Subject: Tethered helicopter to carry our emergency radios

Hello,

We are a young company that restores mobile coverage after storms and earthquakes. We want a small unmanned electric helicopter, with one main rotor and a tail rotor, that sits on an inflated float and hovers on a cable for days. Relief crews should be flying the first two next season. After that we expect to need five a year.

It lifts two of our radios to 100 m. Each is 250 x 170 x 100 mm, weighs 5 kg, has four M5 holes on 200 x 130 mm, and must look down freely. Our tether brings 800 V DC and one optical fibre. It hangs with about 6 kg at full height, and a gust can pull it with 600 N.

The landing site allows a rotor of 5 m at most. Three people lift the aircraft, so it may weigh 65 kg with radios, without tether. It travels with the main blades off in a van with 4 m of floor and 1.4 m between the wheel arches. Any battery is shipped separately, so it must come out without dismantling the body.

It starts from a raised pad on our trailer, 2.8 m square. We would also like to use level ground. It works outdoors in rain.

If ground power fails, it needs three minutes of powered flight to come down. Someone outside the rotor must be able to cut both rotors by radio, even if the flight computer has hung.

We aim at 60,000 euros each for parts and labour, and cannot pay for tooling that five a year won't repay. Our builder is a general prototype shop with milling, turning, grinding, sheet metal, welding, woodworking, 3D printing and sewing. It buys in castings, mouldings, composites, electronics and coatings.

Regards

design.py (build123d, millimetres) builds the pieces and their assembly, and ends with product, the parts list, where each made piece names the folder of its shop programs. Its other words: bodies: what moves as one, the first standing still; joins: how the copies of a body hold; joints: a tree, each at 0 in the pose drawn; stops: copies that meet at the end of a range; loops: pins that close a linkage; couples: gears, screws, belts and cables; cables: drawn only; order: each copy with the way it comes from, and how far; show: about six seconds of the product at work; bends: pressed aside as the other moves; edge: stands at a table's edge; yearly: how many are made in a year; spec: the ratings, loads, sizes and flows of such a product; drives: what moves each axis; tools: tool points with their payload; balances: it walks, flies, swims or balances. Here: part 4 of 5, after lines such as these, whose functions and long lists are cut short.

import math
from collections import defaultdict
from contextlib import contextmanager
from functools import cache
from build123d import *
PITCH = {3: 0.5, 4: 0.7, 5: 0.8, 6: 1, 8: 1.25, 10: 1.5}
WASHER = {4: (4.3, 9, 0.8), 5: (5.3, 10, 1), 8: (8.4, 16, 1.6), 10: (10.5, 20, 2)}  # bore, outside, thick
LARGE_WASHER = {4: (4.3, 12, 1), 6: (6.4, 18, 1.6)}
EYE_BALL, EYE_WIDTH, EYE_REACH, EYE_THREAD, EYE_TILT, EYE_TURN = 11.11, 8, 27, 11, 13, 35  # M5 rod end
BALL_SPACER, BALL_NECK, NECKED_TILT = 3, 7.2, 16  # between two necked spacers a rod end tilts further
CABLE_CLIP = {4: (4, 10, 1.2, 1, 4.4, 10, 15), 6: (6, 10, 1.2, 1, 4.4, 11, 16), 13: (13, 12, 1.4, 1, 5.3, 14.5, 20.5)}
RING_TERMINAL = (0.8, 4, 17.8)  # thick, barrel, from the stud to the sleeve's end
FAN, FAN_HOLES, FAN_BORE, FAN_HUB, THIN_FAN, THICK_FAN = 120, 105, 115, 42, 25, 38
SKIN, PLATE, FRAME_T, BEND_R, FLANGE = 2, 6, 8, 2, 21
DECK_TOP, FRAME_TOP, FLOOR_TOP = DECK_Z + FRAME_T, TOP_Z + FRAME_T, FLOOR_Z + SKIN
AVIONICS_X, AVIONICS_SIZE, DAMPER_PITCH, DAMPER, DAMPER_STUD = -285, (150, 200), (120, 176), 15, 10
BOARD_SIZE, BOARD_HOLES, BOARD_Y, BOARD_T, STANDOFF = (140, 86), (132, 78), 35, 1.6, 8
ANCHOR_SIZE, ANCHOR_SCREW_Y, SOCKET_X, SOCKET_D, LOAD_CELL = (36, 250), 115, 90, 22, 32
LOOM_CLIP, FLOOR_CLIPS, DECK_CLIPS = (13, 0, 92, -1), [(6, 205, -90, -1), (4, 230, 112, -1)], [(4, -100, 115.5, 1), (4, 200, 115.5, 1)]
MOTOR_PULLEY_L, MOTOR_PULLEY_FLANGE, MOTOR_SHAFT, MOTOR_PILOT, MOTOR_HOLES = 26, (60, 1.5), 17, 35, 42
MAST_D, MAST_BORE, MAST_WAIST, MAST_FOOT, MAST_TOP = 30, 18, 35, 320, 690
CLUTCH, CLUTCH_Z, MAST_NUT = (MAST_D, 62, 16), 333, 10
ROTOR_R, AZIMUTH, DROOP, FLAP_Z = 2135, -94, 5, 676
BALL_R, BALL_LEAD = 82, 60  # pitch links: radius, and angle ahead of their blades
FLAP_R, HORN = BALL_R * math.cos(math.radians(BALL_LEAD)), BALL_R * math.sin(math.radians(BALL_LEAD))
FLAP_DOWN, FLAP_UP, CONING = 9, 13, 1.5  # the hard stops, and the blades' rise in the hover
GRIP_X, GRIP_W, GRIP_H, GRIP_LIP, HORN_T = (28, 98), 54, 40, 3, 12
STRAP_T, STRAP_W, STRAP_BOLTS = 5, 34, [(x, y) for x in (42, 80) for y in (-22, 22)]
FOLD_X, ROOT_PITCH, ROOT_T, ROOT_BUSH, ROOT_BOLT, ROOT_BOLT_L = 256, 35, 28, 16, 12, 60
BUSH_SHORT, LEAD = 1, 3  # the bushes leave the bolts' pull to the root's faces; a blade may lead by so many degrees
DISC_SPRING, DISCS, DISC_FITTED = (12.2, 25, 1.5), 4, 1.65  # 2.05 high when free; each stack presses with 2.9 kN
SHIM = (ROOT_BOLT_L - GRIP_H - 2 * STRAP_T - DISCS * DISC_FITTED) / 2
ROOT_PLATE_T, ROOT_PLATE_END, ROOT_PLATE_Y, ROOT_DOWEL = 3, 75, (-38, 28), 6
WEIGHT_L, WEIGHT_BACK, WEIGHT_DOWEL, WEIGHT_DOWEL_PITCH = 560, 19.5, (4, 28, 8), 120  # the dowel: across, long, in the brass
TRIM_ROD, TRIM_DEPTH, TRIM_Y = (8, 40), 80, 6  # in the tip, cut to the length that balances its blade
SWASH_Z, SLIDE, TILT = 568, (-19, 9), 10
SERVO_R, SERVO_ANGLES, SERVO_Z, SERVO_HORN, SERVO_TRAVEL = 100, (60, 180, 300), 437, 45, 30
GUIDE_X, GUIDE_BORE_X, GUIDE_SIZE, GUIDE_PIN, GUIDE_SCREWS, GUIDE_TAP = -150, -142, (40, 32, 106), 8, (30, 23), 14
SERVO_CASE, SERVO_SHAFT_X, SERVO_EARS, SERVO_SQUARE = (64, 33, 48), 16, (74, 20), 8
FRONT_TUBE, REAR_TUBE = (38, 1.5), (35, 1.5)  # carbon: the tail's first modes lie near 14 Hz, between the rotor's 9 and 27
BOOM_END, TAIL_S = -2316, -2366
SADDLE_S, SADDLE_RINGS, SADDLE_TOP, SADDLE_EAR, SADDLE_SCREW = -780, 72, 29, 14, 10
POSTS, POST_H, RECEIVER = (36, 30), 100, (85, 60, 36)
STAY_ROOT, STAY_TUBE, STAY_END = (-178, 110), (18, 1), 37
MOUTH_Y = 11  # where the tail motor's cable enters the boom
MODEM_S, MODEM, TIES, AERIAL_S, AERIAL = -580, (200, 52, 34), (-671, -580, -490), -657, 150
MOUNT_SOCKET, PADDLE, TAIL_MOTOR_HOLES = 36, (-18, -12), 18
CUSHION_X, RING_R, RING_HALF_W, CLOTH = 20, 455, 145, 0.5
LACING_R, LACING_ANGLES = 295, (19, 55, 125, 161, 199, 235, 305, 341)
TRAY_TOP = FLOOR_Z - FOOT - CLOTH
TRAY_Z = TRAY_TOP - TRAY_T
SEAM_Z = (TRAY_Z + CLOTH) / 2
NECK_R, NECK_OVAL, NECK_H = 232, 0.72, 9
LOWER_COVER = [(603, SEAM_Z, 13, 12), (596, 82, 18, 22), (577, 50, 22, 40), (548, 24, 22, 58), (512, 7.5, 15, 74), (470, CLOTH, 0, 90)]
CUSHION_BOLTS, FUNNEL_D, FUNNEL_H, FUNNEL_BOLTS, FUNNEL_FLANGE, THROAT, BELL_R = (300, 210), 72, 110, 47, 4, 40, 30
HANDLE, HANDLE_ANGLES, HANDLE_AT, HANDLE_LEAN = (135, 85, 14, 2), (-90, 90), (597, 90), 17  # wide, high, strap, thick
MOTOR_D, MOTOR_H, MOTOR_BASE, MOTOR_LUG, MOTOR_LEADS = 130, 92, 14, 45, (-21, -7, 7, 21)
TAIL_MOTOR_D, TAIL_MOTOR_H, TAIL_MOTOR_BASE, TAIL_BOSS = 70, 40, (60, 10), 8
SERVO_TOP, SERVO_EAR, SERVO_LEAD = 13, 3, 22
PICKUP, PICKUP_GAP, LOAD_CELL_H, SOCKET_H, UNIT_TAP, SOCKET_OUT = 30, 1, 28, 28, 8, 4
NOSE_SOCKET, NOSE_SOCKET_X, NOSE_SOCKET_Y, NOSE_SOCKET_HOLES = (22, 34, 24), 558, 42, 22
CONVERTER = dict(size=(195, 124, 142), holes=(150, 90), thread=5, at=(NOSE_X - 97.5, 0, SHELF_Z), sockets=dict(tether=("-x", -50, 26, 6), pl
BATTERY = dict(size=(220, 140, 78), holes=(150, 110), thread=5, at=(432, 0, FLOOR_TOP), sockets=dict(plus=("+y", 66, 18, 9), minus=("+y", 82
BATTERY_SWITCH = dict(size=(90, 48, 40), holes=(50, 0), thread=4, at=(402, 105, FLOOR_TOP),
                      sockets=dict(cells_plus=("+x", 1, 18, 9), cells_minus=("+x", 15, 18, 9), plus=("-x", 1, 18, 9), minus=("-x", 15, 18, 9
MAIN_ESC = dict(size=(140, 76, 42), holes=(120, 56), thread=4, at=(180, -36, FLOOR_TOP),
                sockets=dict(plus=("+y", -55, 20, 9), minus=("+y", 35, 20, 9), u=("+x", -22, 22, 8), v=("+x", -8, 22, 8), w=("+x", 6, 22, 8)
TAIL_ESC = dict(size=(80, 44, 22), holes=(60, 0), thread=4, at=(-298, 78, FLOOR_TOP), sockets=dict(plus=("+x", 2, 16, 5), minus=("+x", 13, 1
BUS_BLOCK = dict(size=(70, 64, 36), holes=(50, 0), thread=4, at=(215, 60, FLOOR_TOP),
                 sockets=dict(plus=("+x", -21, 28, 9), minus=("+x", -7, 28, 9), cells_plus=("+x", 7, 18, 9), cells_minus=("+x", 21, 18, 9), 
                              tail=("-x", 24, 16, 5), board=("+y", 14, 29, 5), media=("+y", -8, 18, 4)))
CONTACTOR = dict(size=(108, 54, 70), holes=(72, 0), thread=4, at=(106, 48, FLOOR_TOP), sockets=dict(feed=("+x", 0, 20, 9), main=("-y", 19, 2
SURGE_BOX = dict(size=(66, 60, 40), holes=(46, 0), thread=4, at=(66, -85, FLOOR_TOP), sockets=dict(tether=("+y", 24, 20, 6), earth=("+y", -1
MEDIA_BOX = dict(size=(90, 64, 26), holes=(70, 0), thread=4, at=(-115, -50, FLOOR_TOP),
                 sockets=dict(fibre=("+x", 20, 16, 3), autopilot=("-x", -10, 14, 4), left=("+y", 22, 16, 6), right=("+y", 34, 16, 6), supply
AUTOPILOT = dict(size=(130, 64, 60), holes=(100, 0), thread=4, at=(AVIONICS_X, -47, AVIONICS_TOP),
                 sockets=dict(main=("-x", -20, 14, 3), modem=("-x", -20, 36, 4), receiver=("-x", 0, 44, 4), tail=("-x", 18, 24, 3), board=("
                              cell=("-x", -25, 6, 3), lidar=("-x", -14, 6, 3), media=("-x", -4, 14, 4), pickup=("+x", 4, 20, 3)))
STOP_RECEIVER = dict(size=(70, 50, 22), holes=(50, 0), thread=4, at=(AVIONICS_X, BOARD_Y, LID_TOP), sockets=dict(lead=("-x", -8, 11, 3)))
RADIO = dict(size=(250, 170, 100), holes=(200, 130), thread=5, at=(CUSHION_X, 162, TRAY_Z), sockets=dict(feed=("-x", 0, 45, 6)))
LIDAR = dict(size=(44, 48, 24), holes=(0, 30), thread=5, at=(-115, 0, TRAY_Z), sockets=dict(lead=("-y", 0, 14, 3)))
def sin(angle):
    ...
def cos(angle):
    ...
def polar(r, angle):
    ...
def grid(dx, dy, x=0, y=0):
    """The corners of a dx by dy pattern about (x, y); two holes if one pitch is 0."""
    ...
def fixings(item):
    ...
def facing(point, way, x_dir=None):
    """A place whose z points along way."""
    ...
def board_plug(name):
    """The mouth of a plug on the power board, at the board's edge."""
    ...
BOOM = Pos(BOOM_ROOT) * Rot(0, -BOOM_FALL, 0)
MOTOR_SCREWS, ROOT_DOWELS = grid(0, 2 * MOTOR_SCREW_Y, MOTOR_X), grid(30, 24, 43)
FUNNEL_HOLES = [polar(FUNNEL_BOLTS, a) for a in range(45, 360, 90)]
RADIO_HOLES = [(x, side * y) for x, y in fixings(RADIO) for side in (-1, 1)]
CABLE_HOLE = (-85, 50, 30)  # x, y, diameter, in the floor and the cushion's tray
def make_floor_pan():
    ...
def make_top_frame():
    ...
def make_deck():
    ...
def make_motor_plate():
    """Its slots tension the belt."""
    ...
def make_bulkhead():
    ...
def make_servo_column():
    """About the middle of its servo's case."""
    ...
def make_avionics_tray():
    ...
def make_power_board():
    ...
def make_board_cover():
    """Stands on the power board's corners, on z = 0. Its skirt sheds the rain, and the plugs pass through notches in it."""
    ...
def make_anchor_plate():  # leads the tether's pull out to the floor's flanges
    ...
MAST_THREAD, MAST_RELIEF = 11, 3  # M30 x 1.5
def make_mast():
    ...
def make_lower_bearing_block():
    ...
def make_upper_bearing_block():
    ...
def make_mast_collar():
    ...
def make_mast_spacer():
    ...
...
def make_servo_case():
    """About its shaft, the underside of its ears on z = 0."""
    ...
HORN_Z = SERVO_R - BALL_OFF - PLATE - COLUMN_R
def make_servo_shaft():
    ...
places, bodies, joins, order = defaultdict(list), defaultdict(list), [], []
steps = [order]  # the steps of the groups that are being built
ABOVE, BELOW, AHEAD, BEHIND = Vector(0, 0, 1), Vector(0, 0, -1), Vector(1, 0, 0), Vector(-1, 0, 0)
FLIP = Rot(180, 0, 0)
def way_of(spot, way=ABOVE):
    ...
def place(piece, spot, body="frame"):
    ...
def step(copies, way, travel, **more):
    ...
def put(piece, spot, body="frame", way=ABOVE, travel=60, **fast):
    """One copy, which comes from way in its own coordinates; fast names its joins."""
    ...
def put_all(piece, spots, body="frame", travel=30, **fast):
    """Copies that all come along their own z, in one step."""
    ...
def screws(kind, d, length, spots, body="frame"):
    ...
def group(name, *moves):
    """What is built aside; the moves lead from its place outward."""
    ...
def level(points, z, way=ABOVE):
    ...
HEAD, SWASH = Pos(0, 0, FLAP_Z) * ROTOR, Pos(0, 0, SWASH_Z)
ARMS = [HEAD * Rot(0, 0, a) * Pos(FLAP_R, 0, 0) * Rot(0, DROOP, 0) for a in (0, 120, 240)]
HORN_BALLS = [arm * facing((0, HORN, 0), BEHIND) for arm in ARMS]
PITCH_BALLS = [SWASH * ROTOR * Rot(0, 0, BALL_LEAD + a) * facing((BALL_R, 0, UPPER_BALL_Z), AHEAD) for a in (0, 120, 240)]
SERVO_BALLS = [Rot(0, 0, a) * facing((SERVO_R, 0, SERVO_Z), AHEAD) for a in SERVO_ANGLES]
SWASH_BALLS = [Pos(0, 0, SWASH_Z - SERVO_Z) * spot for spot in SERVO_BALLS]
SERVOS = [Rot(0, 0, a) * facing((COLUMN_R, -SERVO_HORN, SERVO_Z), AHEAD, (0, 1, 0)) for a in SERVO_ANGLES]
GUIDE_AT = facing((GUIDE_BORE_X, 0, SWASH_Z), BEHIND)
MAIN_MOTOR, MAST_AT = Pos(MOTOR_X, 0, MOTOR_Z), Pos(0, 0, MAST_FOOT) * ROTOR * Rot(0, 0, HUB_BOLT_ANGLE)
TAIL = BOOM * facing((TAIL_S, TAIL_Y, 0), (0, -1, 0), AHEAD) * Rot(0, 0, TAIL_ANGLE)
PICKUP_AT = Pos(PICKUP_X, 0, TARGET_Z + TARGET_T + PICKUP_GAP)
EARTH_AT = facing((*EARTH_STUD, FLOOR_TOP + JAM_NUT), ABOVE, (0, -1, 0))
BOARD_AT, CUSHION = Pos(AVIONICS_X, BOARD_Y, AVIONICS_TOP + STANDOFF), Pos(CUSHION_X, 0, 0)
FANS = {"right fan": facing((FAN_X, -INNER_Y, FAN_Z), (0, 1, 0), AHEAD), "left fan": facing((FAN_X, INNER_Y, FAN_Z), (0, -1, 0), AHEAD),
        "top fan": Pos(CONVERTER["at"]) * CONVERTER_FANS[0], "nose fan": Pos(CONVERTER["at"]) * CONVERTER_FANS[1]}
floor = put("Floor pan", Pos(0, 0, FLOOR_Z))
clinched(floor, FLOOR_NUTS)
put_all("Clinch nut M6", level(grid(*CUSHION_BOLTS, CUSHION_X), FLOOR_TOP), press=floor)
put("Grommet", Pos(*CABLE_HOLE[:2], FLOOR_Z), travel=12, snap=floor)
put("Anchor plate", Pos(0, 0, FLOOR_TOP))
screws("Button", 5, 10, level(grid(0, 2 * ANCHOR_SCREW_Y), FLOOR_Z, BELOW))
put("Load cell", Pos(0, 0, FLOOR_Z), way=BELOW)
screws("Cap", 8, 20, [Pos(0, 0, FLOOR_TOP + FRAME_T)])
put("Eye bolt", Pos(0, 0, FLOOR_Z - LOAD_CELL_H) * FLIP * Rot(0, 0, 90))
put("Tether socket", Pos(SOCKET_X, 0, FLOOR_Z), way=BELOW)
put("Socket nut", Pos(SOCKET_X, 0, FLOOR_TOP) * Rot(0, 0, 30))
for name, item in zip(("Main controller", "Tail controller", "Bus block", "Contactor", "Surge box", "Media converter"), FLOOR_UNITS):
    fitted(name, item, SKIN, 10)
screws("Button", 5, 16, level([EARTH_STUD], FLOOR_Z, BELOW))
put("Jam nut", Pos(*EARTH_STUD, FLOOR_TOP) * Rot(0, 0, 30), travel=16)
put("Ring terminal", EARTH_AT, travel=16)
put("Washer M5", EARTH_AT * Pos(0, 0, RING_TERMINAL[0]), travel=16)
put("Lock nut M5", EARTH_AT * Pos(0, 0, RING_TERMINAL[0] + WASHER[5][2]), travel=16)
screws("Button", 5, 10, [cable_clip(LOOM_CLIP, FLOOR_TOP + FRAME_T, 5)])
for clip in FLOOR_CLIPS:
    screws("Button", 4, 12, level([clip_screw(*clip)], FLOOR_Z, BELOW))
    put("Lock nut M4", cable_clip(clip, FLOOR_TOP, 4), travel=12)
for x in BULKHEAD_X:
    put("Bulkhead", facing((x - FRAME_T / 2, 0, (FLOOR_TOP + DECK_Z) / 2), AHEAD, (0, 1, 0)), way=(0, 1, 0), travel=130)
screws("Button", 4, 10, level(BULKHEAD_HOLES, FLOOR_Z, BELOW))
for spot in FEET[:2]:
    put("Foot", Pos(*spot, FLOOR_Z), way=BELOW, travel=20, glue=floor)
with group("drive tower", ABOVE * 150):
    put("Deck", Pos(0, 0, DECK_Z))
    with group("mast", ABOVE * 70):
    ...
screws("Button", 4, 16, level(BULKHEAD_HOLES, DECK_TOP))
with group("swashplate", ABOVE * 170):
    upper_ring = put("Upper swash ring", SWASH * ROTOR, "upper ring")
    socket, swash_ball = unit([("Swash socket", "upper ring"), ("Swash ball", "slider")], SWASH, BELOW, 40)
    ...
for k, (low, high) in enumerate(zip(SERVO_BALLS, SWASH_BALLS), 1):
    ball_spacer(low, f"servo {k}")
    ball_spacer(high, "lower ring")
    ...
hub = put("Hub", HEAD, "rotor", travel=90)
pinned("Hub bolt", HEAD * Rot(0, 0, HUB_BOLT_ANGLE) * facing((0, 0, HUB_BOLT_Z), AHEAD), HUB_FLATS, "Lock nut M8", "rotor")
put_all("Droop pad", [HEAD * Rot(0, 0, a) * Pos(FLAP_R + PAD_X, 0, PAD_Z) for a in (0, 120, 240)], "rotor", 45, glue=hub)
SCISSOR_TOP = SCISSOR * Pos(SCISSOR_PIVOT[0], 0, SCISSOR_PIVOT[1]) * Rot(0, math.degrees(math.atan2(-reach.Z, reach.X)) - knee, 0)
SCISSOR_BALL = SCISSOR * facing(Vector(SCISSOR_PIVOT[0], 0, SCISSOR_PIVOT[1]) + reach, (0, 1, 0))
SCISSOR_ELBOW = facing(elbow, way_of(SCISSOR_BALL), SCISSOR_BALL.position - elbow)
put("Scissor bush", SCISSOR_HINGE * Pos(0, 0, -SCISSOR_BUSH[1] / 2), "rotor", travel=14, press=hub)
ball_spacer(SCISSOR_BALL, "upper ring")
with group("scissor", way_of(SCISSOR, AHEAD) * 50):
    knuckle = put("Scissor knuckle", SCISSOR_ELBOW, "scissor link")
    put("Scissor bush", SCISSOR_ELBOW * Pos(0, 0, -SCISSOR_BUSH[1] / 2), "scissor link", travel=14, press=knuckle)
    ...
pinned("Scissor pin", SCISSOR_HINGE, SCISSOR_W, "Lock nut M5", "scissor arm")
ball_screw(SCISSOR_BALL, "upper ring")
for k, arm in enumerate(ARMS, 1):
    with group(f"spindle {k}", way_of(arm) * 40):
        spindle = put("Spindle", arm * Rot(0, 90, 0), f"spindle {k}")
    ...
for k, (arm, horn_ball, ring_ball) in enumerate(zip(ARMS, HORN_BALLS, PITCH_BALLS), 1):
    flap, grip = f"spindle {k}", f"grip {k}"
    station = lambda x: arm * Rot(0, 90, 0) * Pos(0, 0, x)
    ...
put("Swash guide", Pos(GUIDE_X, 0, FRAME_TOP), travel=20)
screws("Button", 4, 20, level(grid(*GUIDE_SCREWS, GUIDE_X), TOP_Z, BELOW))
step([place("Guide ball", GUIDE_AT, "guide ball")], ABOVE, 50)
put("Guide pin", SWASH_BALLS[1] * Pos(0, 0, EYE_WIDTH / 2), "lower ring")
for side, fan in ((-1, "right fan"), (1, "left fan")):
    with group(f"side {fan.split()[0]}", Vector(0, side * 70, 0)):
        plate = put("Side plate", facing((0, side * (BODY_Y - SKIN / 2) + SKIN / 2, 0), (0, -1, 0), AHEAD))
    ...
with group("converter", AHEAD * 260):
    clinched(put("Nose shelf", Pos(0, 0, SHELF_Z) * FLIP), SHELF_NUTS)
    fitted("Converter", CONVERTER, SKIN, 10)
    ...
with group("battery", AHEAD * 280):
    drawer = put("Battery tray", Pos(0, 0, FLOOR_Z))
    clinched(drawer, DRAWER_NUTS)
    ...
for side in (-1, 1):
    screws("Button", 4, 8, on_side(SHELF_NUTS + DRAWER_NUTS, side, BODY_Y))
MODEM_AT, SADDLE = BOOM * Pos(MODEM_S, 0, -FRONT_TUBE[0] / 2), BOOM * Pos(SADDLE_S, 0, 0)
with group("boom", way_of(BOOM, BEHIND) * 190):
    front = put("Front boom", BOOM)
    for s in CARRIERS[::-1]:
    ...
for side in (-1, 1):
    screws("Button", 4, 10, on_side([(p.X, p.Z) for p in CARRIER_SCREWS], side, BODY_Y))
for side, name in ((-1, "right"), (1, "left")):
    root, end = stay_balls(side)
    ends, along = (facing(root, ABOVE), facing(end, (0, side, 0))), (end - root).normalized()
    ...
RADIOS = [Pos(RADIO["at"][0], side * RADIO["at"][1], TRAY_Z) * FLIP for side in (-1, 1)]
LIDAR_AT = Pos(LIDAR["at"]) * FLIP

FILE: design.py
with group("cushion", BELOW * 90):
    tray = put("Cushion tray", CUSHION * Pos(0, 0, TRAY_Z))
    put_all("Radio", RADIOS, travel=20)
    put("Height sensor", LIDAR_AT)
    screws("Sunk", 5, 16, level(RADIO_HOLES + fixings(LIDAR), TRAY_TOP))
    put("Tether guide", Pos(0, 0, TRAY_Z), way=BELOW)
    screws("Sunk", 5, 25, level(FUNNEL_HOLES, TRAY_TOP))
    for spot in level(FUNNEL_HOLES, TRAY_Z - FUNNEL_FLANGE, BELOW):  # round the bell mouth
        steps[-1].append({"put": [place("Lock nut M5", spot, "frame")], "path": [BELOW * 16, (spot.position.X, 0, 0), BELOW * FUNNEL_H]})
    put("Ring bladder", CUSHION, way=BELOW, travel=240, glue=tray)  # glued-on hook and loop tape holds it under the tray
    upper_cover = put("Upper cover", CUSHION, travel=135)
    lower_cover = put("Lower cover", CUSHION, way=BELOW, travel=130, sew=upper_cover)
    for a in HANDLE_ANGLES:
        put("Handle", CUSHION * Rot(0, 0, a) * facing((HANDLE_AT[0], 0, HANDLE_AT[1]), (cos(HANDLE_LEAN), 0, -sin(HANDLE_LEAN)), (0, 1, 0)), travel=20, sew=lower_cover)
    put_all("Foot spacer", level(grid(*CUSHION_BOLTS, CUSHION_X), TRAY_TOP))
put_all("Large washer M6", level(grid(*CUSHION_BOLTS, CUSHION_X), TRAY_Z, BELOW))
screws("Cap", 6, 30, level(grid(*CUSHION_BOLTS, CUSHION_X), TRAY_Z - LARGE_WASHER[6][2], BELOW))

# ---------------------------------------------------------------- blades
for k, arm in enumerate(ARMS, 1):
    grip, bolts = f"grip {k}", [arm * Pos(x, 0, 0) for x in (FOLD_X, FOLD_X - ROOT_PITCH)]
    with group(f"blade {k}", way_of(arm, AHEAD) * 90):
        blade = put("Main blade", bolts[0], f"blade {k}")
        for z, way in ((ROOT_T / 2 - ROOT_PLATE_T, ABOVE), (-ROOT_T / 2, BELOW)):
            put("Root plate", bolts[0] * Pos(0, 0, z), f"blade {k}", way, 20, glue=blade)
        put_all(f"Dowel {ROOT_DOWEL}x{ROOT_T}", [bolts[0] * Pos(*p, -ROOT_T / 2) for p in ROOT_DOWELS], f"blade {k}", 35, glue=blade)
        weight = bolts[0] * Pos(WEIGHT_X, 0, 0)
        across, long, in_brass = WEIGHT_DOWEL
        put_all(f"Dowel {across}x{long}", [weight * spot * Pos(0, 0, in_brass - long) for spot in WEIGHT_DOWELS], f"blade {k}", glue=blade)
        put("Nose weight", weight, f"blade {k}", way_of(WEIGHT_DOWELS[0]), 30, glue=blade)
        put("Trim rod", bolts[0] * TRIM_AT, f"blade {k}", travel=TRIM_DEPTH, glue=blade)
        put("Root bush", bolts[0] * Pos(0, 0, (BUSH_SHORT - ROOT_T) / 2), f"blade {k}", travel=35, glue=blade)
        put("Root bush", bolts[1] * Pos(0, 0, -ROOT_T / 2), grip, travel=35)
        for turn in (Rot(0, 0, 0), FLIP):
            put("Root spacer", arm * turn * Pos(FOLD_X - ROOT_PITCH / 2, 0, ROOT_T / 2), grip, travel=20)
    straps = GRIP_H / 2 + STRAP_T
    put_all("Shim", [bolt * Pos(0, 0, straps) for bolt in bolts], grip)
    put_all("Blade bolt", [bolt * Pos(0, 0, straps + SHIM - ROOT_BOLT_L) for bolt in bolts], grip, ROOT_BOLT_L + 20)
    stacks = [bolt * FLIP * Pos(0, 0, straps + SHIM) for bolt in bolts]
    put_all("Shim", [stack * Pos(0, 0, -SHIM) for stack in stacks], grip)
    for n in range(DISCS):  # in series: every second one is turned over
        turn = Pos(0, 0, n * DISC_FITTED) if n % 2 else Pos(0, 0, (n + 1) * DISC_FITTED) * FLIP
        step([place("Disc spring", stack * turn, grip) for stack in stacks], way_of(stacks[0]), 30)
    put_all("Washer M10", [stack * Pos(0, 0, DISCS * DISC_FITTED) for stack in stacks], grip, 20)
    put_all("Lock nut M10", [stack * Pos(0, 0, DISCS * DISC_FITTED + WASHER[10][2]) for stack in stacks], grip, 20)


# ================================================================ the product
def made(folder, material, finish, **more):
    return {"folder": folder, "material": material, "finish": finish, **more}


def bought(name, material, finish, grams, threads=(), **more):
    return {"bought": name, "material": material, "finish": finish, "grams": grams, **({"threads": list(threads)} if threads else {}), **more}


def thread(d, start, end, male=False, pitch=None):
    return {"male": male, "d": d, "pitch": pitch or PITCH[d], "from": start, "to": end}


def axial(d, start, end, male=False, pitch=None):
    return thread(d, (0, 0, start), (0, 0, end), male, pitch)


def boxed(name, item, finish, grams, more=()):
    return bought(f"{name}, IP65", "plastic" if finish.endswith("plastic") else "aluminium", finish, grams, tapped(item["thread"], UNIT_TAP + 3, *underside(grid(*item["holes"]))) + list(more))


def parts(name, material, **shares):
    """The pieces of one bought unit: finish, grams and threads for each."""
    return {piece.replace("_", " "): bought(name, material, *share) for piece, share in shares.items()}


SHEET_AL, PLATE_AL, HARD_AL, ALLOY, STAINLESS, BRONZE = "aluminium 5052-H32", "aluminium 6061-T6", "aluminium 7075-T6", "alloy steel 42CrMo4", "stainless steel 303", "phosphor bronze"
WHITE, BLACK, BRIGHT, DARK_STEEL = "white paint", "black anodised", "aluminium", "blackened steel"
STAY_CLIP_NAME = "P-clip 18 mm, band 12 wide, rubber-lined steel, M5"
STANDARDS = {"Cap screw": "ISO4762", "Button screw": "ISO7380", "Sunk screw": "ISO10642", "Set screw": "ISO4026", "Threaded rod": "ROD", "Lock nut": "ISO10511", "Clinch nut": "CLINCH", "Washer": "ISO7089", "Dowel": "ISO2338"}

# Screws are 8.8, and 12.9 in the rotor head. Each one that has no lock nut goes in with medium thread locker
pieces = {
    "Side plate": made("side_plate", SHEET_AL, WHITE),
    "Floor pan": made("floor_pan", SHEET_AL, BRIGHT),
    "Battery tray": made("battery_tray", SHEET_AL, BRIGHT),
    "Nose shelf": made("nose_shelf", SHEET_AL, BRIGHT),
    "Nose cowl": made("nose_cowl", SHEET_AL, "#9a9aa0 paint"),
    "Pulley guard": made("pulley_guard", SHEET_AL, "black paint"),
    "Fan grille": made("fan_grille", SHEET_AL, "black paint"),
    "Avionics tray": made("avionics_tray", SHEET_AL, BLACK),
    "Top frame": made("top_frame", PLATE_AL, WHITE),
    "Deck": made("deck", PLATE_AL, BLACK),
    "Motor plate": made("motor_plate", PLATE_AL, BLACK),
    "Bulkhead": made("bulkhead", PLATE_AL, BLACK),
    "Servo column": made("servo_column", PLATE_AL, BLACK),
    "Anchor plate": made("anchor_plate", PLATE_AL, BRIGHT),
    "Power board": made("power_board", "FR4", "green"),
    "Board cover": made("board_cover", "PA12", "black plastic"),
    "Mast": made("mast", ALLOY, "steel", threads=[axial(MAST_D, 0, MAST_THREAD, True, 1.5)]),
    "Lower bearing block": made("lower_bearing_block", PLATE_AL, BLACK),
    "Upper bearing block": made("upper_bearing_block", PLATE_AL, BLACK),
    "Mast collar": made("mast_collar", HARD_AL, BLACK),
    "Mast spacer": made("mast_spacer", STAINLESS, "stainless steel"),
    "Wheel spacer": made("wheel_spacer", STAINLESS, "stainless steel"),
    "Target wheel": made("target_wheel", "steel DC01", "zinc steel"),
    "Pulley hub": made("pulley_hub", HARD_AL, BRIGHT),
    "Main pulley": made("main_pulley", PLATE_AL, BLACK),
    "End washer": made("end_washer", ALLOY, "nickel"),
    "Hub": made("hub", HARD_AL, BLACK),
    "Droop pad": made("droop_pad", "rubber NBR", "black rubber"),
    "Spindle": made("spindle", ALLOY, "nickel"),
    "Grip housing": made("grip_housing", HARD_AL, BLACK),
    "Grip cover": made("grip_cover", SHEET_AL, BLACK),
    "Thrust cup": made("thrust_cup", ALLOY, "nickel"),
    "Strap": made("strap", HARD_AL, BRIGHT),
    "Root spacer": made("root_spacer", "phenolic laminate", "#4a3626 plastic"),
    "Root bush": made("root_bush", BRONZE, "bronze"),
    "Main blade": made("main_blade", "spruce", WHITE),
    "Root plate": made("root_plate", HARD_AL, WHITE),
    "Nose weight": made("nose_weight", "brass C360", WHITE),
    "Trim rod": made("trim_rod", "brass C360", "brass"),
    "Ball spacer": made("ball_spacer", ALLOY, "nickel"),
    "Slider": made("slider", BRONZE, "bronze"),
    "Upper swash ring": made("upper_swash_ring", HARD_AL, BLACK),
    "Lower swash ring": made("lower_swash_ring", HARD_AL, BLACK),
    "Scissor arm": made("scissor_arm", HARD_AL, BLACK),
    "Scissor knuckle": made("scissor_knuckle", HARD_AL, BLACK),
    "Servo horn": made("servo_horn", HARD_AL, BLACK),
    "Swash guide": made("swash_guide", "acetal (POM)", "white plastic"),
    "Guide ball": made("guide_ball", BRONZE, "bronze"),
    "Guide pin": made("guide_pin", ALLOY, "nickel", threads=[axial(5, -GUIDE_PIN_SHANK, -EYE_WIDTH, True)]),
    "Boom coupling": made("boom_coupling", PLATE_AL, BLACK),
    "Boom carrier": made("boom_carrier", PLATE_AL, BLACK),
    "Spreader": made("spreader", PLATE_AL, BRIGHT),
    "Stay clamp": made("stay_clamp", PLATE_AL, BRIGHT),
    "Stay plug": made("stay_plug", HARD_AL, BLACK),
    "Receiver saddle": made("receiver_saddle", "PA12", "white plastic"),
    "Tail mount": made("tail_mount", PLATE_AL, BLACK),
    "Tail hub plate": made("tail_hub_plate", HARD_AL, BLACK),
    "Tail blade": made("tail_blade", "beech", "black paint"),
    "Cushion tray": made("cushion_tray", "plywood", "plywood"),
    "Upper cover": made("upper_cover", "fabric", "#ff7a14 fabric"),
    "Lower cover": made("lower_cover", "fabric", "#ff7a14 fabric"),
    "Handle": made("handle", "fabric", "black fabric"),
    "Foot spacer": made("foot_spacer", PLATE_AL, BRIGHT),
    "Tether guide": made("tether_guide", "PA12", "white plastic"),
    **{name: {"bought": f"{STANDARDS[kind]} {size}", "finish": "zinc steel"} for name in places for kind, _, size in [name.rpartition(" ")] if kind in STANDARDS},
    "Jam nut": {"bought": "ISO4035 M5"},
    "Pickup nut": {"bought": "ISO4035 M8x1"},
    "Insert": {"bought": "INSERT M5x8"},
    "Foot": {"bought": "FOOT 20x12"},
    "Grip bearing inner": {"bought": "BEARING 6003"},
    "Grip bearing outer": {"bought": "BEARING 6003"},
    "Large washer M4": bought("large washer ISO 7093 M4", "steel", "zinc steel", 0.8),
    "Large washer M6": bought("large washer ISO 7093 M6", "steel", "zinc steel", 2.8),
    "Socket nut": bought("hex lock nut M22x1, 26 across flats, 2.5 high", "brass", "nickel", 4, [axial(SOCKET_D, 0, 2.5, pitch=1)]),
    "Mast nut": bought("self-locking shaft nut M30 x 1.5, 45 x 10", "steel", "zinc steel", 62, [axial(MAST_D, 0, MAST_NUT, pitch=1.5)]),
    "Shim": bought("shim ring DIN 988 12 x 18 x 1.7", "steel", "bright steel", 1.9),
    "Disc spring": bought("Belleville spring 25 x 12.2 x 1.5, EN 16983 A25, 2.05 high when free, drawn pressed to 1.65", "spring steel 51CrV4", DARK_STEEL, 4.4),
    "Grease nipple": bought("straight cone-head grease nipple with an M6 thread, 7 across flats", "zinc steel", "zinc steel", 3.1, [axial(6, -5.5, 0, True)]),
    **{name: bought(f"roll-wrapped carbon tube {d} x {d - 2 * wall:g}, {length} long", "carbon fibre", "black plastic", grams)
       for name, (d, wall), length, grams in (("Front boom", FRONT_TUBE, FRONT_BOOM_L, 280), ("Rear boom", REAR_TUBE, REAR_BOOM_L, 310), ("Stay", STAY_TUBE, STAY_L, 143))},
    "Belt": bought("high-power timing belt round-tooth 8 mm, 20 wide, endless, 1224 long, 153 teeth, 1400 N", "rubber", "black rubber", 117, flexible=True),
    "Motor pulley": bought("timing pulley round-tooth 8 mm, 22 teeth, for a belt 20 wide, two flanges, bore 17 H7 with keyway", "steel", DARK_STEEL, 375),
    "Mast key": bought("low parallel key DIN 6885-3 A 8 x 5 x 30, steel C45", "steel C45", "bright steel", 8.9),
    "Clutch key": bought("parallel key DIN6885 A 6 x 6 x 32, steel C45", "steel C45", "bright steel", 8.7),
    "Motor key": bought("parallel key DIN6885 A 5 x 5 x 20, steel C45", "steel C45", "bright steel", 3.7),
    "Hub bolt": bought("shoulder screw 10 x 40, M8, ISO 7379, 12.9", "alloy steel 12.9", DARK_STEEL, 39, [axial(8, -2.6, -13, True)]),
    "Flap pin": bought("shoulder screw 12 x 50, M10, ISO 7379, 12.9", "alloy steel 12.9", DARK_STEEL, 66.8, [axial(10, -3, -16, True)]),
    "Blade bolt": bought("shoulder screw 12 x 60, M10, ISO 7379, 12.9", "alloy steel 12.9", DARK_STEEL, 75.6, [axial(10, -3, -16, True)]),
    "Scissor pin": bought("shoulder screw 6 x 20, M5, ISO 7379, 12.9", "alloy steel 12.9", DARK_STEEL, 8.2, [axial(5, -2.4, -9.5, True)]),
    "Scissor bush": bought("wrapped composite bush 6 x 8 x 10", "mild steel strip with sintered bronze and PTFE lining", "tin-plated steel", 1.65),
    "Sprag clutch": bought("sprag clutch CSK30PP, 30 x 62 x 16, with keyways to DIN 6885, 138 N m", "bearing steel", "ground steel", 220),
    "Slider clip": bought("shaft circlip DIN 471 35 x 1.5, groove 33 x 1.6", "spring steel", DARK_STEEL, 4.1, flexible=True),
    "Upper ring clip": bought("spiral retaining ring for an 80 mm shaft, two turns, in a circlip groove 76.5 x 2.65", "spring steel", DARK_STEEL, 23, flexible=True),
    "Socket clip": bought("bore circlip DIN 472 62 x 2, groove 65 x 2.15", "spring steel", DARK_STEEL, 12, flexible=True),
    "Lower ring clip": bought("bore circlip DIN 472 100 x 3, groove 103.5 x 3.15", "spring steel", DARK_STEEL, 43.4, flexible=True),
    "Board standoff": bought("brass standoff M3 x 8, tapped through", "brass", "brass", 1.4, [axial(3, 0, STANDOFF / 2), axial(3, STANDOFF, STANDOFF / 2)]),
    "Receiver post": bought("hexagon standoff M5 x 100, male-female, 8 across flats, brass", "brass", "brass", 46, [axial(5, 0, -UNIT_TAP, True), axial(5, POST_H, POST_H - UNIT_TAP - 2)]),
    "Damper": bought("rubber buffer mount 15 x 15 M4, two studs", "rubber, 55 shore a", "black rubber", 8.2, [axial(4, 0, -DAMPER_STUD, True), axial(4, DAMPER, DAMPER + DAMPER_STUD, True)]),
    "Grommet": bought("rubber grommet for a 30 mm hole, 30 x 24, 2 mm panel", "rubber", "black rubber", 4.2, flexible=True),
    "Boom bung": bought("rubber bung for a 35 mm bore, pierced for a 6 mm cable", "rubber", "black rubber", 14, flexible=True),
    **{f"Cable clip {size}": bought(f"nylon P-clip {size} mm, {CABLE_CLIP[size][1]} wide, M{d}, black", "pa6", "black plastic", grams, flexible=True) for size, d, grams in ((4, 4, 0.55), (6, 4, 0.65), (13, 5, 1.43))},
    "Stay clip band": bought(STAY_CLIP_NAME, "zinc steel", "zinc steel", 7.3, flexible=True),
    "Stay clip liner": bought(STAY_CLIP_NAME, "rubber", "black rubber", 1.9, flexible=True),
    "Ring terminal": bought("insulated cable lug for an M5 stud, 2.5 mm2", "copper, tinned", "tin", 0.85),
    "Eye bolt": bought("eye bolt DIN580 M8, 140 kg, steel C15E, zinc-plated", "forged steel C15E", "zinc steel", 47, [axial(8, -13, 0, True)]),
    "Cable tie": bought("cable tie 4.8 x 300, nylon, 220 N", "pa66", "white plastic", 2, flexible=True),
    **parts("ball bearing 6006-2RS, 30 x 55 x 13", "bearing steel", Mast_bearing_inner=("ground steel", 40), Mast_bearing_outer=("ground steel", 76)),
    **parts("angular contact ball bearing 7006-2RS, 30 x 55 x 13", "bearing steel", Lift_bearing_inner=("ground steel", 44), Lift_bearing_outer=("ground steel", 72)),
    **parts("four-point thin section bearing 80 x 100 x 10, sealed", "bearing steel", Swash_bearing_inner=("ground steel", 62), Swash_bearing_outer=("ground steel", 89)),
    **parts("drawn cup needle bearing HK1516, 15 x 21 x 16, 10 kN, with inner ring 12 x 15 x 16.5", "bearing steel", Flap_bearing_inner=("ground steel", 8.2), Flap_bearing_outer=("bright steel", 15)),
    **parts("greased thrust ball bearing 17 x 30 x 9 (51103), 21 kN", "bearing steel 100Cr6", Thrust_housing_washer=("ground steel", 16.1), Thrust_shaft_washer=("ground steel", 9.9)),
    **parts("spherical plain bearing GE35FW, 35 x 62 x 35, PTFE lined", "bearing steel", Swash_socket=("ground steel", 150), Swash_ball=("chrome", 240)),
    **parts("PTFE-lined female rod end M5, 5.3 kN", "steel", Rod_end=("zinc steel", 12.2, [thread(5, (EYE_REACH, 0, 0), (EYE_REACH - EYE_THREAD, 0, 0))]), Rod_end_ball=("chrome", 3.8)),
    **parts("brushless outrunner motor 130 x 92 with Hall sensors, sensors and windings potted, 50 V, 80 KV, 6 kW, 10 kW peak", "steel", Main_motor_base=(BLACK, 400, tapped(6, 12, *underside(grid(MOTOR_HOLES, MOTOR_HOLES)))),
            Main_motor_winding=("copper", 1350), Main_motor_bell=(BRIGHT, 850, [axial(8, MOTOR_END, MOTOR_END + 20)])),
    **parts("brushless outrunner motor 70 x 40, windings potted, 50 V, 100 KV, 1.5 kW", "steel", Tail_motor_base=(BLACK, 300, tapped(4, UNIT_TAP, *underside(grid(TAIL_MOTOR_HOLES, TAIL_MOTOR_HOLES)))),
            Tail_motor_bell=(BLACK, 180, tapped(4, UNIT_TAP + 1, *TAIL_BOSS_SPOTS))),
    **parts("brushless servo, steel gears, contactless position sensor, 24 V 2.5 A, 14 N m, IP65", "aluminium", Servo_case=(BLACK, 290), Servo_shaft=("steel", 22, [axial(4, HORN_Z + PLATE - 0.2, HORN_Z + PLATE - UNIT_TAP - 3)])),
    **parts("axial fan 120 x 120 x 25 with brushless motor, 24 V 4 W, 135 m3/h, IP65", "pbt, glass-filled", Side_fan_frame=("black plastic", 102), Side_fan_rotor=("black plastic", 70)),
    **parts("axial fan 120 x 120 x 38 with brushless motor, 24 V 7 W, 185 m3/h, IP65", "pbt, glass-filled", Converter_fan_frame=("black plastic", 180), Converter_fan_rotor=("black plastic", 124)),
    "Converter": boxed("isolated DC converter, 800 V to 50 V, 12 kW", CONVERTER, "#b9c4a8 paint", 3400, tapped(4, UNIT_TAP, *CONVERTER_FAN_HOLES)),
    "Battery": boxed("lithium battery 12S 44 V 14 Ah with protection, thermistor and fuse", BATTERY, "black plastic", 4000),
    "Battery switch": boxed("solid-state battery isolator 60 V 300 A with ideal diode, 3 A charger and key input", BATTERY_SWITCH, BLACK, 250),
    "Stop receiver": boxed("radio emergency stop receiver with latching relay, 12 to 60 V", STOP_RECEIVER, "black plastic", 70),
    "Main controller": boxed("brushless motor controller 60 V, 150 A, 250 A peak", MAIN_ESC, BLACK, 560),
    "Tail controller": boxed("brushless motor controller 60 V, 40 A, 60 A peak", TAIL_ESC, BLACK, 110),
    "Bus block": boxed("fused distribution block 60 V 250 A", BUS_BLOCK, "black plastic", 220),
    "Contactor": boxed("two DC contactors in series in one case, 60 V 300 A, 500 A peak, each with a mirror contact and a coil 48 V 0.1 A", CONTACTOR, "black plastic", 700),
    "Surge box": boxed("fuse and surge protector 1000 V DC 20 A", SURGE_BOX, "grey plastic", 160),
    "Media converter": boxed("fibre media converter with 4-port PoE switch, 50 V", MEDIA_BOX, BLACK, 170),
    "Flight computer": boxed("flight computer with inertial sensors and barometer, 5 V 1.5 A", AUTOPILOT, BLACK, 280),
    "Radio": boxed("outdoor cellular radio with aerials, PoE 50 V 70 W", RADIO, "light grey paint", 5000),
    "Height sensor": boxed("laser height sensor 120 m, 5 V", LIDAR, "black plastic", 45),
    "Nose socket": bought("surface-mounted socket M12, 4 pins, 60 V 4 A, IP65", "plastic", "black plastic", 22, tapped(4, UNIT_TAP + 3, *underside(grid(0, NOSE_SOCKET_HOLES))) + [axial(12, NOSE_SOCKET[2], NOSE_SOCKET[2] - 10, pitch=1)]),
    "Shorting plug": bought("shorting plug M12, 4 pins, IP65", "plastic", "black plastic", 18, [axial(12, 0, -8, True, 1)]),
    "Tether socket": bought("hybrid panel socket M22, 2 poles 1000 V 20 A, earth and one fibre, IP65", "brass", "nickel", 60, [axial(SOCKET_D, 0, 10, True, 1)]),
    "Load cell": bought("tension load cell 1.5 kN, M8, 5 V, IP65", "stainless steel", "stainless steel", 110, [axial(8, 0, -12), axial(8, -LOAD_CELL_H, 14 - LOAD_CELL_H)]),
    "Pickup": bought("inductive proximity sensor M8 x 1, 2 mm, 5 V, IP65", "brass", "nickel", 14, [axial(8, 0, PICKUP - 4, True, 1)]),
    "Receiver": bought("satellite receiver with compass, 5 V, IP65", "plastic", "#d8d8e0 plastic", 110),
    "Modem": bought("telemetry radio modem 900 MHz, 5 V, IP65", "aluminium", BLACK, 260, [thread(SMA[0], spot.position, (spot * Pos(0, 0, SMA[1])).position, True, 0.7) for spot in AERIAL_SOCKETS]),
    "Aerial": bought("whip aerial 900 MHz, SMA", "plastic", "#2a6be0 plastic", 12, [axial(SMA[0], 0, SMA[1] + 0.5, pitch=0.7)]),
    "Ring bladder": bought("inflatable ring 1200 x 290 with valve", "TPU", "grey rubber", 1300),
}


def joint(name, kind, on, moves, spot, way=ABOVE, **more):
    return {"name": name, "type": kind, "on": on, "moves": moves, "at": spot.position, "axis": way_of(spot, way), **more}


def loop(first, second, spot):
    return {"between": [first, second], "type": "ball", "at": spot.position, "axis": way_of(spot)}


def drive(name, fixed, moving, rated, peak, speed):
    return {"joint": name, "by": [fixed, moving], "rated": rated, "peak": peak, "speed": speed}


def eye_range(tilt):
    return {"tilt": [-tilt, tilt], "lean": [-tilt, tilt], "turn": [-EYE_TURN, EYE_TURN]}


joints = [
    joint("main rotor", "hinge", "frame", "rotor", HEAD),
    joint("main motor", "hinge", "frame", "motor", MAIN_MOTOR),
    joint("tail rotor", "hinge", "frame", "tail rotor", TAIL),
    joint("collective", "slide", "rotor", "slider", SWASH, range=SLIDE),  # the slider is also free to turn on the mast
    joint("cyclic", "ball", "slider", "upper ring", SWASH, range=[-TILT, TILT]),
    joint("swash bearing", "hinge", "upper ring", "lower ring", SWASH),
    joint("guide ball", "slide", "lower ring", "guide ball", GUIDE_AT, range=[0, round(GUIDE_BORE_X - GUIDE_BORE_X / cos(TILT), 1)]),
    joint("scissor", "hinge", "rotor", "scissor arm", SCISSOR_TOP, (0, 1, 0)),
    joint("scissor elbow", "hinge", "scissor arm", "scissor link", SCISSOR_ELBOW),
    *[joint(fan, "hinge", "frame", fan, spot) for fan, spot in FANS.items()],
]
loops = [loop("scissor link", "upper ring", SCISSOR_BALL),
         {"between": ["frame", "guide ball"], "type": "slot", "at": GUIDE_AT.position, "axis": AHEAD, "along": ABOVE}]
stops = [{"joint": "collective", "at": SLIDE[0], "between": ["Slider-1", "Mast collar-1"]}, {"joint": "collective", "at": SLIDE[1], "between": ["Slider-1", "Hub-1"]}]
# At 540 rpm, and with 3% lost in the belt, the main motor's 6 and 10 kW give 103 and 171 N m at the mast
drives = [drive("main rotor", "Main motor base-1", "Main motor bell-1", 103, 171, 540 * 6), drive("tail rotor", "Tail motor base-1", "Tail motor bell-1", 3.2, 4.5, 4500 * 6),
          *[drive(fan, f"{kind} fan frame-{n}", f"{kind} fan rotor-{n}", torque, 2 * torque, 2800 * 6)
            for fan, (kind, torque, n) in zip(FANS, [(*size, n) for size in (("Side", 0.008), ("Converter", 0.015)) for n in (1, 2)])]]
FLAP_RANGE, FOLD_RANGE = [DROOP - FLAP_DOWN, DROOP + FLAP_UP], [-LEAD, 90]  # the flight computer tilts the swashplate 9 degrees at most, which keeps the blades off their stops
for k, arm in enumerate(ARMS, 1):
    joints += [
        joint(f"servo {k}", "hinge", "frame", f"servo {k}", SERVOS[k - 1], range=[-SERVO_TRAVEL, SERVO_TRAVEL]),
        joint(f"servo link {k}", "ball", f"servo {k}", f"servo link {k}", SERVO_BALLS[k - 1], range=eye_range(EYE_TILT)),
        joint(f"flap {k}", "hinge", "rotor", f"spindle {k}", arm, (0, -1, 0), range=FLAP_RANGE, holds_by="load"),
        joint(f"pitch {k}", "hinge", f"spindle {k}", f"grip {k}", arm, AHEAD, range=[-22, 19]),
        joint(f"pitch link {k}", "ball", "upper ring", f"pitch link {k}", PITCH_BALLS[k - 1], range=eye_range(NECKED_TILT)),
        joint(f"fold {k}", "hinge", f"grip {k}", f"blade {k}", arm * Pos(FOLD_X, 0, 0), BELOW, range=FOLD_RANGE, holds_by=[f"Root spacer-{2 * k}", f"Root plate-{2 * k}"]),
    ]
    loops += [loop(f"servo link {k}", "lower ring", SWASH_BALLS[k - 1]), loop(f"pitch link {k}", f"grip {k}", HORN_BALLS[k - 1])]
    stops += [{"joint": f"flap {k}", "at": at, "between": [f"Spindle-{k}", "Hub-1"]} for at in FLAP_RANGE]
    stops += [{"joint": f"fold {k}", "at": at, "between": [f"Main blade-{k}", f"Root bush-{2 * k}"]} for at in FOLD_RANGE]
    drives.append(drive(f"servo {k}", f"Servo case-{k}", f"Servo shaft-{k}", 14, 22, 240))


def flight(rotor, collective, cyclic, seconds, flying=True):
    """A blade rises most a quarter turn after its greatest pitch."""
    servos = {f"servo {k}": round(collective + cyclic * cos(a), 1) for k, a in enumerate(SERVO_ANGLES, 1)}
    swing = cyclic * SERVO_HORN / SERVO_R * BALL_R / HORN
    flaps = {f"flap {k}": round(flying * (DROOP + CONING + swing * cos(AZIMUTH + rotor + a + BALL_LEAD - 90)), 1) for k, a in enumerate((0, 120, 240), 1)}
    return {"move": {"main rotor": rotor, "tail rotor": 5 * rotor, **servos, **flaps, **{fan: 4 * rotor for fan in FANS}}, "seconds": seconds, "steady": True}


def socket(item, name, at=None):
    return (at or Pos(item["at"])) * socket_place(item, name) * Pos(0, 0, SOCKET_OUT)


def plug(name):
    return BOARD_AT * Pos(0, 0, BOARD_T + 2.5) * board_plug(name)


def cable(d, colour, start, straight, corners, straight_in, end, bend=0):
    """It leaves one terminal straight, rounds each corner at 3.5 diameters (or at bend), and enters the other straight."""
    line = [start.position, (start * Pos(0, 0, straight)).position, *map(Vector, corners), (end * Pos(0, 0, straight_in)).position, end.position]
    through = [["frame", line[0], way_of(start)]]
    for before, corner, after in zip(line, line[1:], line[2:]):
        come, go = (corner - before).normalized(), (after - corner).normalized()
        if (cut := (bend or 3.5 * d) * math.tan(math.radians(come.get_angle(go)) / 2)) > 0.2:
            through += [["frame", corner - come * cut, come], ["frame", corner + go * cut, go]]
    return {"d": d, "finish": f"{colour} rubber", "through": through + [["frame", line[-1], -way_of(end)]]}


def fan_edge(fan, x, y, way):
    return FANS[fan] * facing((x, y, 10), way)


def along_boom(station, y=0, z=0):
    return (BOOM * Pos(station, y, z)).position


def at_hole(x, y, z):
    return CABLE_HOLE[0] + x, CABLE_HOLE[1] + y, z


def clipped(clip, z, run=22, r=0, angle=0):
    """The two corners, ahead and behind, between which a cable runs straight through a clip; r and angle place it in a bundle."""
    size, x, y, _ = clip
    return [(x + side * run, y + r * cos(angle), z + CABLE_CLIP[size][2] + size / 2 + r * sin(angle)) for side in (1, -1)]


def in_loom(d, angle):
    return clipped(LOOM_CLIP, FLOOR_TOP + FRAME_T, 28, (LOOM_CLIP[0] - d) / 2, angle)


def under_deck(x, y):
    """The corners between which a cable runs forward through the slots of both boom carriers, well below the main pulley."""
    return (x, y, 304), (-215, y, 307)


def lacing(angle):
    hem, hole = [(CUSHION * Pos(*polar(r, angle), z)).position for r, z in ((2 * RING_R - LOWER_COVER[0][0] - CLOTH, SEAM_Z), (LACING_R, TRAY_TOP))]
    return cable(3, "black", facing(hem, (*polar(-0.2, angle), 1)), 30, [], 40, facing(hole, BELOW))


TETHER_Z = FLOOR_TOP + 20
MOTOR_TERMINALS = [MAIN_MOTOR * facing((MOTOR_LUG, y, MOTOR_BASE / 2), AHEAD) for y in MOTOR_LEADS]
SERVO_TERMINALS = [servo * facing((SERVO_SHAFT_X, SERVO_CASE[1] / 2, -SERVO_LEAD), (0, 1, 0)) for servo in SERVOS]
KEY_TERMINAL = facing((NOSE_SOCKET_X + NOSE_SOCKET[0] / 2, -NOSE_SOCKET_Y, FLOOR_TOP + 14), AHEAD)
ARMING_TERMINAL = facing((NOSE_SOCKET_X, NOSE_SOCKET_Y + NOSE_SOCKET[1] / 2, FLOOR_TOP + 14), (0, 1, 0))
NECK = [(CUSHION * Pos(x, y * NECK_OVAL, TRAY_TOP + 4)).position for x, y in (polar(NECK_R + 24, -24), polar(NECK_R + 24, -18))]

# Rails
#   800 V, 15 A: tether socket > fuse and surge box > converter (3 x 1.5 mm2). The third core is the earth; the surge box bonds it to a stud in the floor.
#   50 V, 128 A in the hover and 280 A peak: converter > fused bus block (25 mm2).
#   Reserve, 44 V: battery > battery switch > bus block (25 mm2). The switch's ideal diode feeds the bus when it sags, its charger gives the cells 3 A at most,
#   and it is off while the key plug on the right of the nose is out.
#   50 V switched: bus block > two contactors in series > main controller (225 A peak, 25 mm2) and tail controller (45 A peak, 4 mm2).
#   Once the aircraft is armed, the power board charges this side through 120 ohm and a mirror contact on each contactor; the flight computer reads both sides and closes the contactors when they are level.
#   A welded contactor holds its mirror contact open: the charging line's voltage then jumps instead of rising slowly, and the contactors stay off.
#   50 V, 7 A: bus block > power board (2 x 1.5 mm2); 50 V, 3 A: bus block > media converter > radios by PoE.
#   24 V, 5 A, three times: a regulator with its own fuse for each servo (3.9 A peak). 24 V, 1 A: a fourth for the fans alone.
#   5 V, 2 A: a fifth > flight computer > its sensors and the modem. 50 V, 0.2 A, behind a fuse of its own: the two contactors' coils.
# Drivers and inputs
#   Main motor: main controller, three phases of 16 mm2 and a Hall cable. Tail motor: tail controller, 3 x 2.5 mm2 inside the boom.
#   Servos: supply and pulse from the flight computer through the power board. Fans: one chain from the power board.
#   Rotor pickup, load cell, height sensor, satellite receiver, modem, both controllers' signals: each by its own cable to the flight computer.
#   Stop: the line to both contactors' coils runs through the arming plug on the left of the nose, the stop receiver's relay, and a transistor that the flight computer holds on.
#   Each of them cuts both rotors. The operator works the relay by radio from outside the rotor, and keeps it open while anyone is at the plugs. There is no brake.
cables = [
    cable(6, "orange", facing((SOCKET_X, -10, TETHER_Z), (0, -1, 0)), 10, [], 10, socket(SURGE_BOX, "tether")),
    cable(6, "orange", socket(SURGE_BOX, "converter"), 16, clipped(FLOOR_CLIPS[0], FLOOR_TOP)[::-1] + [(268, -80, 290)], 26, socket(CONVERTER, "tether")),
    cable(3, "green", socket(SURGE_BOX, "earth"), 6, [], 6, EARTH_AT * facing((RING_TERMINAL[2], 0, RING_TERMINAL[1] / 2), AHEAD)),
    cable(9, "red", socket(CONVERTER, "plus"), 29, [], 29, socket(BUS_BLOCK, "plus")),
    cable(9, "black", socket(CONVERTER, "minus"), 29, [], 29, socket(BUS_BLOCK, "minus")),
    cable(9, "red", socket(BATTERY, "plus"), 32, [], 32, socket(BATTERY_SWITCH, "cells_plus")),
    cable(9, "black", socket(BATTERY, "minus"), 46, [], 32, socket(BATTERY_SWITCH, "cells_minus")),
    cable(9, "red", socket(BATTERY_SWITCH, "plus"), 18, [], 16, socket(BUS_BLOCK, "cells_plus")),
    cable(9, "black", socket(BATTERY_SWITCH, "minus"), 23, [], 16, socket(BUS_BLOCK, "cells_minus")),
    cable(4, "black", KEY_TERMINAL, 16, [(585, 62, 284), (540, 90, 284)], 30, socket(BATTERY_SWITCH, "key")),
    cable(9, "red", socket(BUS_BLOCK, "contactor"), 3, [], 3, socket(CONTACTOR, "feed")),
    cable(9, "red", socket(CONTACTOR, "main"), 3, [], 3, socket(MAIN_ESC, "plus")),
    cable(9, "black", socket(BUS_BLOCK, "main"), 3, [], 3, socket(MAIN_ESC, "minus")),
    *[cable(MAIN_ESC["sockets"][name][3], "black", socket(MAIN_ESC, name), 61, [], 31, end) for name, end in zip(("u", "v", "w", "hall"), MOTOR_TERMINALS)],
    cable(5, "red", socket(CONTACTOR, "tail"), 17, in_loom(5, 190), 30, socket(TAIL_ESC, "plus")),
    cable(5, "black", socket(BUS_BLOCK, "tail"), 10, [(110, 88, 264), *in_loom(5, 267), (-150, 91, 268)], 30, socket(TAIL_ESC, "minus")),
    cable(6, "black", socket(TAIL_ESC, "motor"), 100, [along_boom(60, MOUTH_Y), along_boom(-100, MOUTH_Y), along_boom(-600, -6.5)], 100, BOOM * facing((TAIL_S + TAIL_MOTOR_BASE[0] / 2, -6.5, 0), AHEAD)),
    cable(5, "orange", socket(BUS_BLOCK, "board"), 20, [(130, 112, 279), *in_loom(5, 33), (-160, 98, 281), (-430, 98, 281), (-490, 75, 409)], 70, plug("supply")),
    cable(4, "black", socket(BUS_BLOCK, "media"), 17, [(150, 106, 271), (80, 90, 272), *in_loom(4, 127), (-125, 66, 286), (-125, 20, 292)], 14, socket(MEDIA_BOX, "supply")),
    cable(3, "red", socket(CONTACTOR, "coil"), 21, [*in_loom(3, 85), (-180, 70, 306), (-405, 70, 305)], 85, plug("contactor"), 18),
    cable(4, "white", ARMING_TERMINAL, 50, [(520, 110, 298), (300, 104, 298), *clipped(FLOOR_CLIPS[1], FLOOR_TOP, 18), (180, 114, 263), (90, 104, 264), *in_loom(4, 330), (-70, 108, 274), (-180, 104, 306), (-395, 100, 305)], 65, plug("arming")),
    cable(3, "red", socket(STOP_RECEIVER, "lead"), 60, [], 29, plug("stop")),
    cable(3, "yellow", facing((SOCKET_X - 10, 0, TETHER_Z), BEHIND), 28, [], 28, socket(MEDIA_BOX, "fibre"), 32),  # the fibre
    cable(6, "black", socket(MEDIA_BOX, "left"), 12, [at_hole(-6, -2, 268), at_hole(-6, -2, 186), (-150, 90, 186)], 41, socket(RADIO, "feed", RADIOS[1])),
    cable(6, "black", socket(MEDIA_BOX, "right"), 12, [at_hole(5, -3, 268), at_hole(5, -3, 160), (-160, 20, 160)], 51, socket(RADIO, "feed", RADIOS[0])),
    cable(3, "black", socket(AUTOPILOT, "lidar"), 36, [*under_deck(-390, -66), (-160, -62, 316), at_hole(-3, 7, 312), at_hole(-3, 7, 217)], 29, socket(LIDAR, "lead", LIDAR_AT)),
    cable(3, "black", socket(AUTOPILOT, "cell"), 36, [*under_deck(-390, -76), (-170, -80, 292), at_hole(5, 7, 286), at_hole(5, 7, 241)], 20, facing((*polar(LOAD_CELL / 2, 145), 241), (*polar(1, 145), 0))),
    cable(4, "black", socket(AUTOPILOT, "media"), 48, under_deck(-402, -56), 16, socket(MEDIA_BOX, "autopilot")),
    cable(3, "black", socket(AUTOPILOT, "pickup"), 30, [(-120, -55, 412), (-20, -55, 412), (45, -25, 415.5)], 14, PICKUP_AT * Pos(0, 0, PICKUP)),
    cable(3, "white", socket(AUTOPILOT, "main"), 70, [(-430, -45, 305), (-180, -45, 306), (60, -26, 306)], 16, socket(MAIN_ESC, "signal"), 24),
    cable(3, "red", socket(AUTOPILOT, "tail"), 120, [(-460, 56, 350), (-410, 56, 264)], 20, socket(TAIL_ESC, "signal"), 24),
    cable(4, "orange", socket(AUTOPILOT, "modem"), 140, [(-480, -40, 340), (-600, -32, 270)], 40, MODEM_AT * facing((MODEM[0] / 2, 0, -MODEM[2] / 2), AHEAD), 32),
    cable(4, "black", socket(AUTOPILOT, "receiver"), 80, [along_boom(s, 0, FRONT_TUBE[0] / 2 + 2) for s in (-285, -715)], 22, SADDLE * facing((RECEIVER[0] / 2, 0, SADDLE_TOP + POST_H + 12), AHEAD), 18),
    cable(4, "black", plug("servo_1"), 44, [(-215, 104, 448), (-110, 52, 480), (-20, 48, 480)], 26, SERVO_TERMINALS[0]),
    cable(4, "black", plug("servo_2"), 36, [(-212, 92, 442), (-120, 36, 474)], 20, SERVO_TERMINALS[1]),
    cable(4, "black", plug("servo_3"), 28, [(-208, 82, 436), (-110, 18, 480), (-45, 10, 480)], 26, SERVO_TERMINALS[2]),
    cable(5, "black", plug("autopilot"), 24, [], 25, socket(AUTOPILOT, "board")),
    cable(4, "black", plug("fans"), 20, [(-205, 112, 402), *[p for clip in DECK_CLIPS for p in clipped(clip, DECK_TOP)[::-1]]], 30, fan_edge("left fan", -FAN / 2, -16, BEHIND)),
    *[cable(3, "black", fan_edge(fan, -48, side * FAN / 2, (0, side, 0)), 25, [(380, side * 70, 486)], 18, fan_edge("top fan", -FAN / 2, side * 30, BEHIND)) for fan, side in (("left fan", 1), ("right fan", -1))],
    cable(2.5, "black", fan_edge("left fan", FAN / 2, 48, AHEAD), 17, [], 16, fan_edge("nose fan", FAN / 2 - 1.8, FAN / 2 - 1.8, (1, 1, 0))),
    cable(5, "blue", socket(BATTERY, "data"), 44, [(590, 92, 335)], 26, socket(CONVERTER, "data"), 22),
    cable(4, "black", facing(NECK[0], AHEAD), 20, [(390, -122, 241), (425, -172, 241), (480, -165, 241), (472, -122, 241), (400, -110, 241)], 20, facing(NECK[1], AHEAD)),  # the cover's drawcord
    *[lacing(angle) for angle in LACING_ANGLES],  # cords from the cover's inner hem, knotted in the tray
]

if __name__ == "__main__":
    assembly = Compound(children=[
        *[at * make_floor_pan() for at in places["Floor pan"]],  # Floor pan
        *[at * make_clinch_nut(4) for at in places["Clinch nut M4"]],  # Clinch nut M4
        *[at * make_clinch_nut(6) for at in places["Clinch nut M6"]],  # Clinch nut M6
        *[at * make_grommet() for at in places["Grommet"]],  # Grommet
        *[at * make_anchor_plate() for at in places["Anchor plate"]],  # Anchor plate
        *[at * make_button_screw(5, 10) for at in places["Button screw M5x10"]],  # Button screw M5x10
        *[at * make_load_cell() for at in places["Load cell"]],  # Load cell
        *[at * make_cap_screw(8, 20) for at in places["Cap screw M8x20"]],  # Cap screw M8x20
        *[at * make_eye_bolt() for at in places["Eye bolt"]],  # Eye bolt
        *[at * make_tether_socket() for at in places["Tether socket"]],  # Tether socket
        *[at * make_socket_nut() for at in places["Socket nut"]],  # Socket nut
        *[at * make_main_controller() for at in places["Main controller"]],  # Main controller
        *[at * make_button_screw(4, 10) for at in places["Button screw M4x10"]],  # Button screw M4x10
        *[at * make_tail_controller() for at in places["Tail controller"]],  # Tail controller
        *[at * make_bus_block() for at in places["Bus block"]],  # Bus block
        *[at * make_contactor() for at in places["Contactor"]],  # Contactor
        *[at * make_surge_box() for at in places["Surge box"]],  # Surge box
        *[at * make_media_converter() for at in places["Media converter"]],  # Media converter
        *[at * make_button_screw(5, 16) for at in places["Button screw M5x16"]],  # Button screw M5x16
        *[at * make_jam_nut() for at in places["Jam nut"]],  # Jam nut
        *[at * make_ring_terminal() for at in places["Ring terminal"]],  # Ring terminal
        *[at * make_washer(5) for at in places["Washer M5"]],  # Washer M5
        *[at * make_lock_nut(5) for at in places["Lock nut M5"]],  # Lock nut M5
        *[at * make_cable_clip(13) for at in places["Cable clip 13"]],  # Cable clip 13
        *[at * make_button_screw(4, 12) for at in places["Button screw M4x12"]],  # Button screw M4x12
        *[at * make_cable_clip(6) for at in places["Cable clip 6"]],  # Cable clip 6
        *[at * make_washer(4) for at in places["Washer M4"]],  # Washer M4
        *[at * make_lock_nut(4) for at in places["Lock nut M4"]],  # Lock nut M4
        *[at * make_cable_clip(4) for at in places["Cable clip 4"]],  # Cable clip 4
        *[at * make_bulkhead() for at in places["Bulkhead"]],  # Bulkhead
        *[at * make_foot() for at in places["Foot"]],  # Foot
        *[at * make_deck() for at in places["Deck"]],  # Deck
        *[at * make_mast() for at in places["Mast"]],  # Mast
        *[at * make_lift_bearing_inner() for at in places["Lift bearing inner"]],  # Lift bearing inner
        *[at * make_lift_bearing_outer() for at in places["Lift bearing outer"]],  # Lift bearing outer
        *[at * make_lower_bearing_block() for at in places["Lower bearing block"]],  # Lower bearing block
        *[at * make_cap_screw(5, 12) for at in places["Cap screw M5x12"]],  # Cap screw M5x12
        *[at * make_pickup() for at in places["Pickup"]],  # Pickup
        *[at * make_pickup_nut() for at in places["Pickup nut"]],  # Pickup nut
        *[at * make_servo_column() for at in places["Servo column"]],  # Servo column
        *[at * make_dowel(4, 12) for at in places["Dowel 4x12"]],  # Dowel 4x12
        *[at * make_servo_case() for at in places["Servo case"]],  # Servo case
        *[at * make_servo_shaft() for at in places["Servo shaft"]],  # Servo shaft
        *[at * make_servo_horn() for at in places["Servo horn"]],  # Servo horn
        *[at * make_large_washer(4) for at in places["Large washer M4"]],  # Large washer M4
        *[at * make_button_screw(4, 16) for at in places["Button screw M4x16"]],  # Button screw M4x16
        *[at * make_mast_spacer() for at in places["Mast spacer"]],  # Mast spacer
        *[at * make_target_wheel() for at in places["Target wheel"]],  # Target wheel
        *[at * make_wheel_spacer() for at in places["Wheel spacer"]],  # Wheel spacer
        *[at * make_mast_key() for at in places["Mast key"]],  # Mast key
        *[at * make_pulley_hub() for at in places["Pulley hub"]],  # Pulley hub
        *[at * make_sprag_clutch() for at in places["Sprag clutch"]],  # Sprag clutch
        *[at * make_clutch_key() for at in places["Clutch key"]],  # Clutch key
        *[at * make_main_pulley() for at in places["Main pulley"]],  # Main pulley
        *[at * make_large_washer(6) for at in places["Large washer M6"]],  # Large washer M6
        *[at * make_cap_screw(6, 16) for at in places["Cap screw M6x16"]],  # Cap screw M6x16
        *[at * make_mast_nut() for at in places["Mast nut"]],  # Mast nut
        *[at * make_top_frame() for at in places["Top frame"]],  # Top frame
        *[at * make_mast_bearing_inner() for at in places["Mast bearing inner"]],  # Mast bearing inner
        *[at * make_mast_bearing_outer() for at in places["Mast bearing outer"]],  # Mast bearing outer
        *[at * make_upper_bearing_block() for at in places["Upper bearing block"]],  # Upper bearing block
        *[at * make_mast_collar() for at in places["Mast collar"]],  # Mast collar
        *[at * make_set_screw(5, 8) for at in places["Set screw M5x8"]],  # Set screw M5x8
        *[at * make_motor_plate() for at in places["Motor plate"]],  # Motor plate
        *[at * make_main_motor_base() for at in places["Main motor base"]],  # Main motor base
        *[at * make_main_motor_winding() for at in places["Main motor winding"]],  # Main motor winding
        *[at * make_main_motor_bell() for at in places["Main motor bell"]],  # Main motor bell
        *[at * make_button_screw(6, 16) for at in places["Button screw M6x16"]],  # Button screw M6x16
        *[at * make_motor_key() for at in places["Motor key"]],  # Motor key
        *[at * make_motor_pulley() for at in places["Motor pulley"]],  # Motor pulley
        *[at * make_belt() for at in places["Belt"]],  # Belt
        *[at * make_end_washer() for at in places["End washer"]],  # End washer
        *[at * make_washer(8) for at in places["Washer M8"]],  # Washer M8
        *[at * make_cap_screw(8, 16) for at in places["Cap screw M8x16"]],  # Cap screw M8x16
        *[at * make_damper() for at in places["Damper"]],  # Damper
        *[at * make_avionics_tray() for at in places["Avionics tray"]],  # Avionics tray
        *[at * make_flight_computer() for at in places["Flight computer"]],  # Flight computer
        *[at * make_board_standoff() for at in places["Board standoff"]],  # Board standoff
        *[at * make_button_screw(3, 5) for at in places["Button screw M3x5"]],  # Button screw M3x5
        *[at * make_power_board() for at in places["Power board"]],  # Power board
        *[at * make_board_cover() for at in places["Board cover"]],  # Board cover
        *[at * make_stop_receiver() for at in places["Stop receiver"]],  # Stop receiver
        *[at * make_button_screw(3, 25) for at in places["Button screw M3x25"]],  # Button screw M3x25
